**Kick-off: magnet stand for 96-well PCR plates**

Molecular biology labs clean up DNA with magnetic beads in PCR plates. They need a passive bench stand that holds the beads while liquid is pipetted away. We expect to sell 400 a year. It is a mid-priced accessory, so cost matters, but not above reliability.

**Plates.** Standard 96-well plates, skirted or not, with wells on a 9 mm grid. The 0.2 ml wells are cones of 17° included angle, 5.7 mm across outside at 10 mm above the tip. The plate must go on under its own weight and lift off with less than 2 N.

**Performance.** Every well must collect its beads within 3 minutes, from 20 to 200 µl, and hold them clear of a pipette tip at the bottom.

**Size.** Some customers will use it in a robot's deck nest at room temperature, so the footprint is ANSI/SLAS 1: 127.76 x 85.48 mm, ± 0.25. There, the wells should stand where the robot expects those of a plate in the same nest. Height is at most 30 mm and mass at most 450 g.

**Handling.** A hand may steady the plate with 20 N. Steel tools will snap onto the stand, and people will knock it: no magnet may come loose under a 50 N pull, or break under a 100 N sideways knock at its highest point.

**Environment.** 4 to 70 °C. It is wiped with 70% ethanol, or briefly with 1% hypochlorite and then water. It is not soaked or autoclaved.

**Making.** We are a small machining shop. There is no money for mould tools, and one person assembles at a bench.

# The design

**Where a magnet can go**

The beads have to end up on the side of the well, above the tip, because the pipette draws from the bottom. That rules out the simplest layout, a flat magnet under the plate, which would pull every pellet to the point where the liquid leaves.

So the magnets must stand between the wells, and the room there is set by the plate. Between two neighbouring wells the gap is 9 - 5.7 = 3.3 mm at 10 mm above the tips, so long bars between the columns would have to be thinner than that. A ring round each well would work, but means 96 magnets to place in every stand. The largest free space is in the middle of four wells. Its centre is 4.5 x √2 = 6.36 mm from each well axis, and one magnet there serves four wells. Twenty-four upright posts, 6 x 4 at 18 mm pitch, therefore put one post beside each of the 96 wells. I choose that.

**How fat and how tall a post**

The cone widens upwards, so the tight place is near the post's top. With the well tips on the base and a post 9 mm proud, its edge rounded by 0.6 mm, the full post diameter ends 8.4 mm up. There the well's radius is 2.61 mm. A 7 mm post leaves 6.36 - 3.5 - 2.61 = 0.25 mm, and the rounded edge keeps about that gap. An 8 mm post would foul the wells by 0.25 mm. A 7 mm post standing 11 mm proud would also touch, since the cones have grown by then. So it is 7 mm across and 9 mm proud. A skirt that holds the tips higher only adds clearance.

The rounded edges also guide the cones as the plate comes down, so the posts locate the plate and the base needs no rim. Gravity does the rest: a plate with 200 µl in every well weighs about 0.4 N.

**Which way the poles lie**

The usual rod is magnetised along its length, with a pole at each end. My rod is 20 mm long with 11 mm buried, so its middle lies 1 mm below the top of the base. That is just below the well tips, close to where a 20 µl sample sits, and it is where such a rod pulls sideways least. I specify rods magnetised across the diameter instead. Their poles run down the sides and pull over the whole height. I estimate 70 T/m on a well's axis 2 mm above the tip, against 8 T/m for the lengthwise rod. The pull on the four wells should change little with the way the rod is turned, so the assembler needs no pole map. Both ends are alike too.

The rods are bought: sintered NdFeB N48, 7 x 20 mm, plated with nickel-copper-nickel. The rounded edges help the plating cover the corners.

**Keeping 24 brittle rods in a block**

The knock sets the buried length. At the socket mouth, 100 N on a 9 mm lever gives 900 N·mm. Over a section modulus of π x 7³ / 32 = 33.7 mm³ that is 27 MPa, and slightly more just below the mouth. I allow 80 MPa for the magnet. The socket wall has to react the same knock. With 11 mm of depth its peak pressure is about 13 MPa; with 5 mm it would be about 50 MPa, too much for a plastic that must also work at 70 °C.

A press fit is tempting, but rods that vary by ± 0.05 mm would change the interference by 0.1 mm, and the plastic relaxes when warm. I bond the rods with toughened epoxy in 7.1 mm sockets. The nominal gap is 0.05 mm a side, and the fattest rod still leaves 0.025 mm. The bonded wall is π x 7 x 10.4 = 229 mm², so a 50 N pull is 0.22 MPa. I count on 2 MPa lasting, or about 450 N.

Each socket has a flat floor that sets the post's height, and a 3 mm vent through the underside. Without the vent, a close-fitting rod would trap air under it. Surplus epoxy then plugs the vent. If a post chips, the vent can be drilled clear and the post pressed out with a pin, against the 450 N or more that the bond holds. The socket mouth has no chamfer, so the epoxy can finish flush and leave no groove for bleach.

**The block**

Aluminium fails twice: bleach attacks it, and the base's 185 cm³ would weigh 500 g before any magnets. Acetal machines well but does not stand bleach. Polypropylene does, but common glues do not hold on it. Natural white PET bears both cleaners and takes epoxy on a roughened surface.

The base is a solid prism, 127.76 x 85.48 x 18 mm, with R2 corners and 0.5 mm chamfers round the top and bottom outlines. The 18 mm is 11 mm of socket and 7 mm of floor, and comes out of 20 mm plate with 1 mm off each face. The floor also keeps the magnets off a steel bench, which I estimate adds no more than 5 N to the force needed to lift the stand. The array sits in the middle of the base, leaving 18.9 mm from post centre to edge on the left and on the right.

At 400 a year, with no mould, the base is milled from sawn, stress-relieved plate. The underside and the vents are cut in the vise. The block is then turned over onto a fixture plate, with pins in two of the vents, and the top, outline and sockets are cut in one set-up. Post pitch, socket depth and footprint then share one zero. Every feature is reached from above or below, so two set-ups are enough.

**Assembly against the magnets' will**

1. Roughen the socket walls, then wash and dry the base. Scuff and degrease the end of each rod that will be buried.
2. Lay the base on release film on a non-magnetic table. Put about 65 µl of epoxy in each socket: some 12 µl fills the gap round the rod, and most of the rest fills the vent.
3. Push each rod straight down to its floor, and wipe the roots and underside flush.
4. Slip a drilled plastic jig plate over the posts and cure overnight.

The jig matters. Neighbouring rods pull on each other, by an estimated 2 to 3 N, and the 0.1 mm of play lets a post lean 0.13 mm at its top. That is half the clearance to a well.

**Against the brief**

- **All 96 wells served:** met, 24 posts with four wells each.
- **Beads collected within 3 minutes:** to be tested. I estimate about 2 minutes from 200 µl, the slowest case.
- **Pellet clear of the pipette tip:** to be tested. I expect it about 2 mm above the well tip from 20 µl and 8 mm from 200 µl. The high pellet has a price: the user must rinse it down with the eluent, off the stand.
- **Plate on by its own weight, off with under 2 N:** 0.4 N by weight, with 0.25 mm of clearance. To be tested on real plates, as friction is not in that figure.
- **Footprint:** met as drawn, at room temperature. At 70 °C the long side grows by almost 0.4 mm, so a hot stand must cool before it goes into a nest.
- **Wells where the robot expects them:** met as drawn, because the array is centred on the footprint, as the wells of a standard plate are. An array only 2.5 mm off-centre would put every well out by that much. A full skirt would overhang one end by as much, and the robot would have to be taught the offset.
- **Height, at most 30 mm:** met, 27 mm.
- **Mass, at most 450 g:** met, about 390 g, of which the rods are 24 x 5.8 = 139 g.
- **20 N hand:** met for a push over the wells; the solid block carries it, at about 0.2 N a well when the tips bear. Pressed on its rim, outside the outer wells, a plate without a skirt can rock, as nothing holds it down.
- **50 N pull:** met by calculation, 0.22 MPa against 2 MPa. The bond is to be proved by a pull test.
- **100 N knock:** met by calculation as a steady load, under 30 MPa in the rod against 80 MPa. Whether a sharp blow chips the brittle rod is to be tested.
- **4 to 70 °C:** the base and bond are chosen for it; to be tested. A socket grows only about 0.02 mm at 70 °C.
- **Cleaning:** to be tested by repeated wiping, which I expect the materials to stand. Bleach left to dry on the nickel will pit it, so the water wipe is not optional.
- **Cost:** not costed. One bought rod type, one machined piece and no mould keep it modest.

design.py (build123d, millimetres) builds the pieces and their assembly, and ends with product, the parts list, where each made piece names the folder of its shop programs. Its other words: bodies: what moves as one, the first standing still; joins: how the copies of a body hold; order: each copy with the way it comes from, and how far; carries: the load of its use; yearly: how many are made in a year; spec: the ratings, loads, sizes and flows of such a product.

FILE: design.py
"""Magnetic bead separation stand for 96-well PCR plates: 24 rod magnets bonded into a solid white block."""
from build123d import *


# Base: the microplate footprint of ANSI/SLAS 1 (SBS), so that it drops into a deck nest
BASE_LENGTH = 127.76
BASE_WIDTH = 85.48
BASE_HEIGHT = 18
CORNER_RADIUS = 2
EDGE_CHAMFER = 0.5

# Post array: one post amid each four wells of a 96-well plate (ANSI/SLAS 4)
WELL_PITCH = 9
POST_PITCH = 2 * WELL_PITCH
COLUMNS, ROWS = 6, 4  # centred on the base, so that a robot finds the wells

# Posts: they clear the 17 degree cones of 0.2 ml wells whose tips stand on the base
POST_DIAMETER = 7
POST_PROUD = 9
POST_LENGTH = 20
POST_EDGE_RADIUS = 0.6

# Sockets
BOND_LINE = 0.05  # epoxy round each post
VENT_DIAMETER = 3  # lets the air out ahead of the post; surplus epoxy then plugs it

SOCKET_DIAMETER = POST_DIAMETER + 2 * BOND_LINE
SOCKET_DEPTH = POST_LENGTH - POST_PROUD
SOCKET_FLOOR = BASE_HEIGHT - SOCKET_DEPTH
HEIGHT = BASE_HEIGHT + POST_PROUD
POST_SEATS = [Pos(0, 0, SOCKET_FLOOR) * place
              for place in GridLocations(POST_PITCH, POST_PITCH, COLUMNS, ROWS)]


def make_base():
    """Solid block with 24 vented sockets; the origin is the middle of its underside."""
    with BuildPart() as base:
        with BuildSketch():
            RectangleRounded(BASE_LENGTH, BASE_WIDTH, CORNER_RADIUS)
        extrude(amount=BASE_HEIGHT)
        chamfer(base.edges().filter_by(Plane.XY), EDGE_CHAMFER)

        # Sockets: the flat floor sets the post's height, and the vent runs on through the underside
        with Locations((0, 0, SOCKET_DEPTH)), Locations(*POST_SEATS):
            CounterBoreHole(VENT_DIAMETER / 2, SOCKET_DIAMETER / 2, SOCKET_DEPTH)
    return base.part


def make_magnet_post():
    """Plain plated rod magnet, the same at both ends; the origin is the middle of its lower face."""
    with BuildPart() as post:
        Cylinder(POST_DIAMETER / 2, POST_LENGTH, align=(Align.CENTER, Align.CENTER, Align.MIN))
        fillet(post.edges().filter_by(GeomType.CIRCLE), POST_EDGE_RADIUS)
    return post.part


if __name__ == "__main__":
    base, magnet_post = make_base(), make_magnet_post()
    assembly = Compound(children=[
        Location((0, 0, 0)) * base,  # Base-1
        *[seat * magnet_post for seat in POST_SEATS],  # Magnet post
    ])

POSTS = [f"Magnet post-{n + 1}" for n in range(COLUMNS * ROWS)]
PLATE_WEIGHT = 0.4  # N, with 200 microlitres in each well
STAND_WEIGHT = 3.8  # N; a bench of magnetic steel holds it with up to 5 N more
PLATE_LIFT = 15
STAND_LIFT = 50
WIPE_FORCE = 5  # N

product = {
    "name": "96-well PCR plate magnet stand",
    "yearly": 400,
    "pieces": {
        # Natural white PET-P plate bears bleach and ethanol, and takes epoxy
        "Base": {"folder": "base", "material": "PET", "finish": "#f1f0ea plastic"},
        # Poles across the rod pull down to the well tips, and alike on all four wells whichever way it is turned
        "Magnet post": {"bought": f"rod magnet {POST_DIAMETER} x {POST_LENGTH}, NdFeB N48, Ni-Cu-Ni, magnetised diametrally",
                        "material": "magnet NdFeB", "finish": "nickel", "grams": 5.8},
    },
    "bodies": {"stand": ["Base-1", *POSTS]},
    # Toughened epoxy on roughened faces fills each socket to its mouth and seals the post's root;
    # a drilled jig plate holds the posts upright and on pitch until it has cured
    "joins": [[post, "Base-1", "glue"] for post in POSTS],
    "order": [
        {"put": ["Base-1"]},
        {"put": POSTS, "from": [0, 0, 1], "travel": POST_LENGTH},
    ],
    "carries": [{"on": ["Base-1"], "newtons": 20}],  # a hand that steadies the plate
    "spec": {
        "size": [BASE_LENGTH, BASE_WIDTH, HEIGHT],
        "grams": 390,
        "mates": [["Base-1", "SBS plate"], [POSTS[0], "pitch 9"]],  # the posts stand at every second step of the well grid
        "wetted": [],  # the sample stays in the plate
        "meets": ["water", "ethanol", "bleach"],  # wiped and rinsed, never soaked, as any nickel-plated magnet
        "range_c": [4, 70],  # never autoclaved
        "loads": [
            {"on": POSTS[0], "newtons": 50, "way": [0, 0, 1]},  # rated pull; steel on a post's top draws about 15 N
            {"on": POSTS[-1], "newtons": 100, "way": [1, 0, 0],
             "at": [POST_SEATS[-1].position.X, POST_SEATS[-1].position.Y, HEIGHT]},  # a knock on a post's top
        ],
        "acts": [
            {"act": "lower plate over the posts", "mate": "96-well PCR plate", "from": PLATE_LIFT, "to": 0,
             "at": [0, 0, HEIGHT], "hold": "Base-1", "by": ["weight of the plate"],
             "curve": [[PLATE_LIFT, -PLATE_WEIGHT], [0, -PLATE_WEIGHT]], "source": "worked"},
            {"act": "lift plate off the posts", "mate": "96-well PCR plate", "from": 0, "to": PLATE_LIFT,
             "at": [0, 0, HEIGHT], "hold": "Base-1", "by": ["weight of the plate"],
             "curve": [[0, PLATE_WEIGHT], [PLATE_LIFT, PLATE_WEIGHT]], "source": "worked"},
            {"act": "wipe between the posts", "mate": "cloth", "from": 0, "to": BASE_LENGTH,
             "at": [-BASE_LENGTH / 2, 0, BASE_HEIGHT], "hold": "Base-1", "by": ["drag of a damp cloth"],
             "curve": [[0, WIPE_FORCE], [BASE_LENGTH, WIPE_FORCE]], "source": "estimated"},
            {"act": "lift", "mate": "bench", "from": 0, "to": STAND_LIFT, "grip": "Base-1",
             "at": [0, -BASE_WIDTH / 2, BASE_HEIGHT / 2], "by": ["weight"],
             "curve": [[0, STAND_WEIGHT], [STAND_LIFT, STAND_WEIGHT]], "source": "worked"},
        ],
    },
}
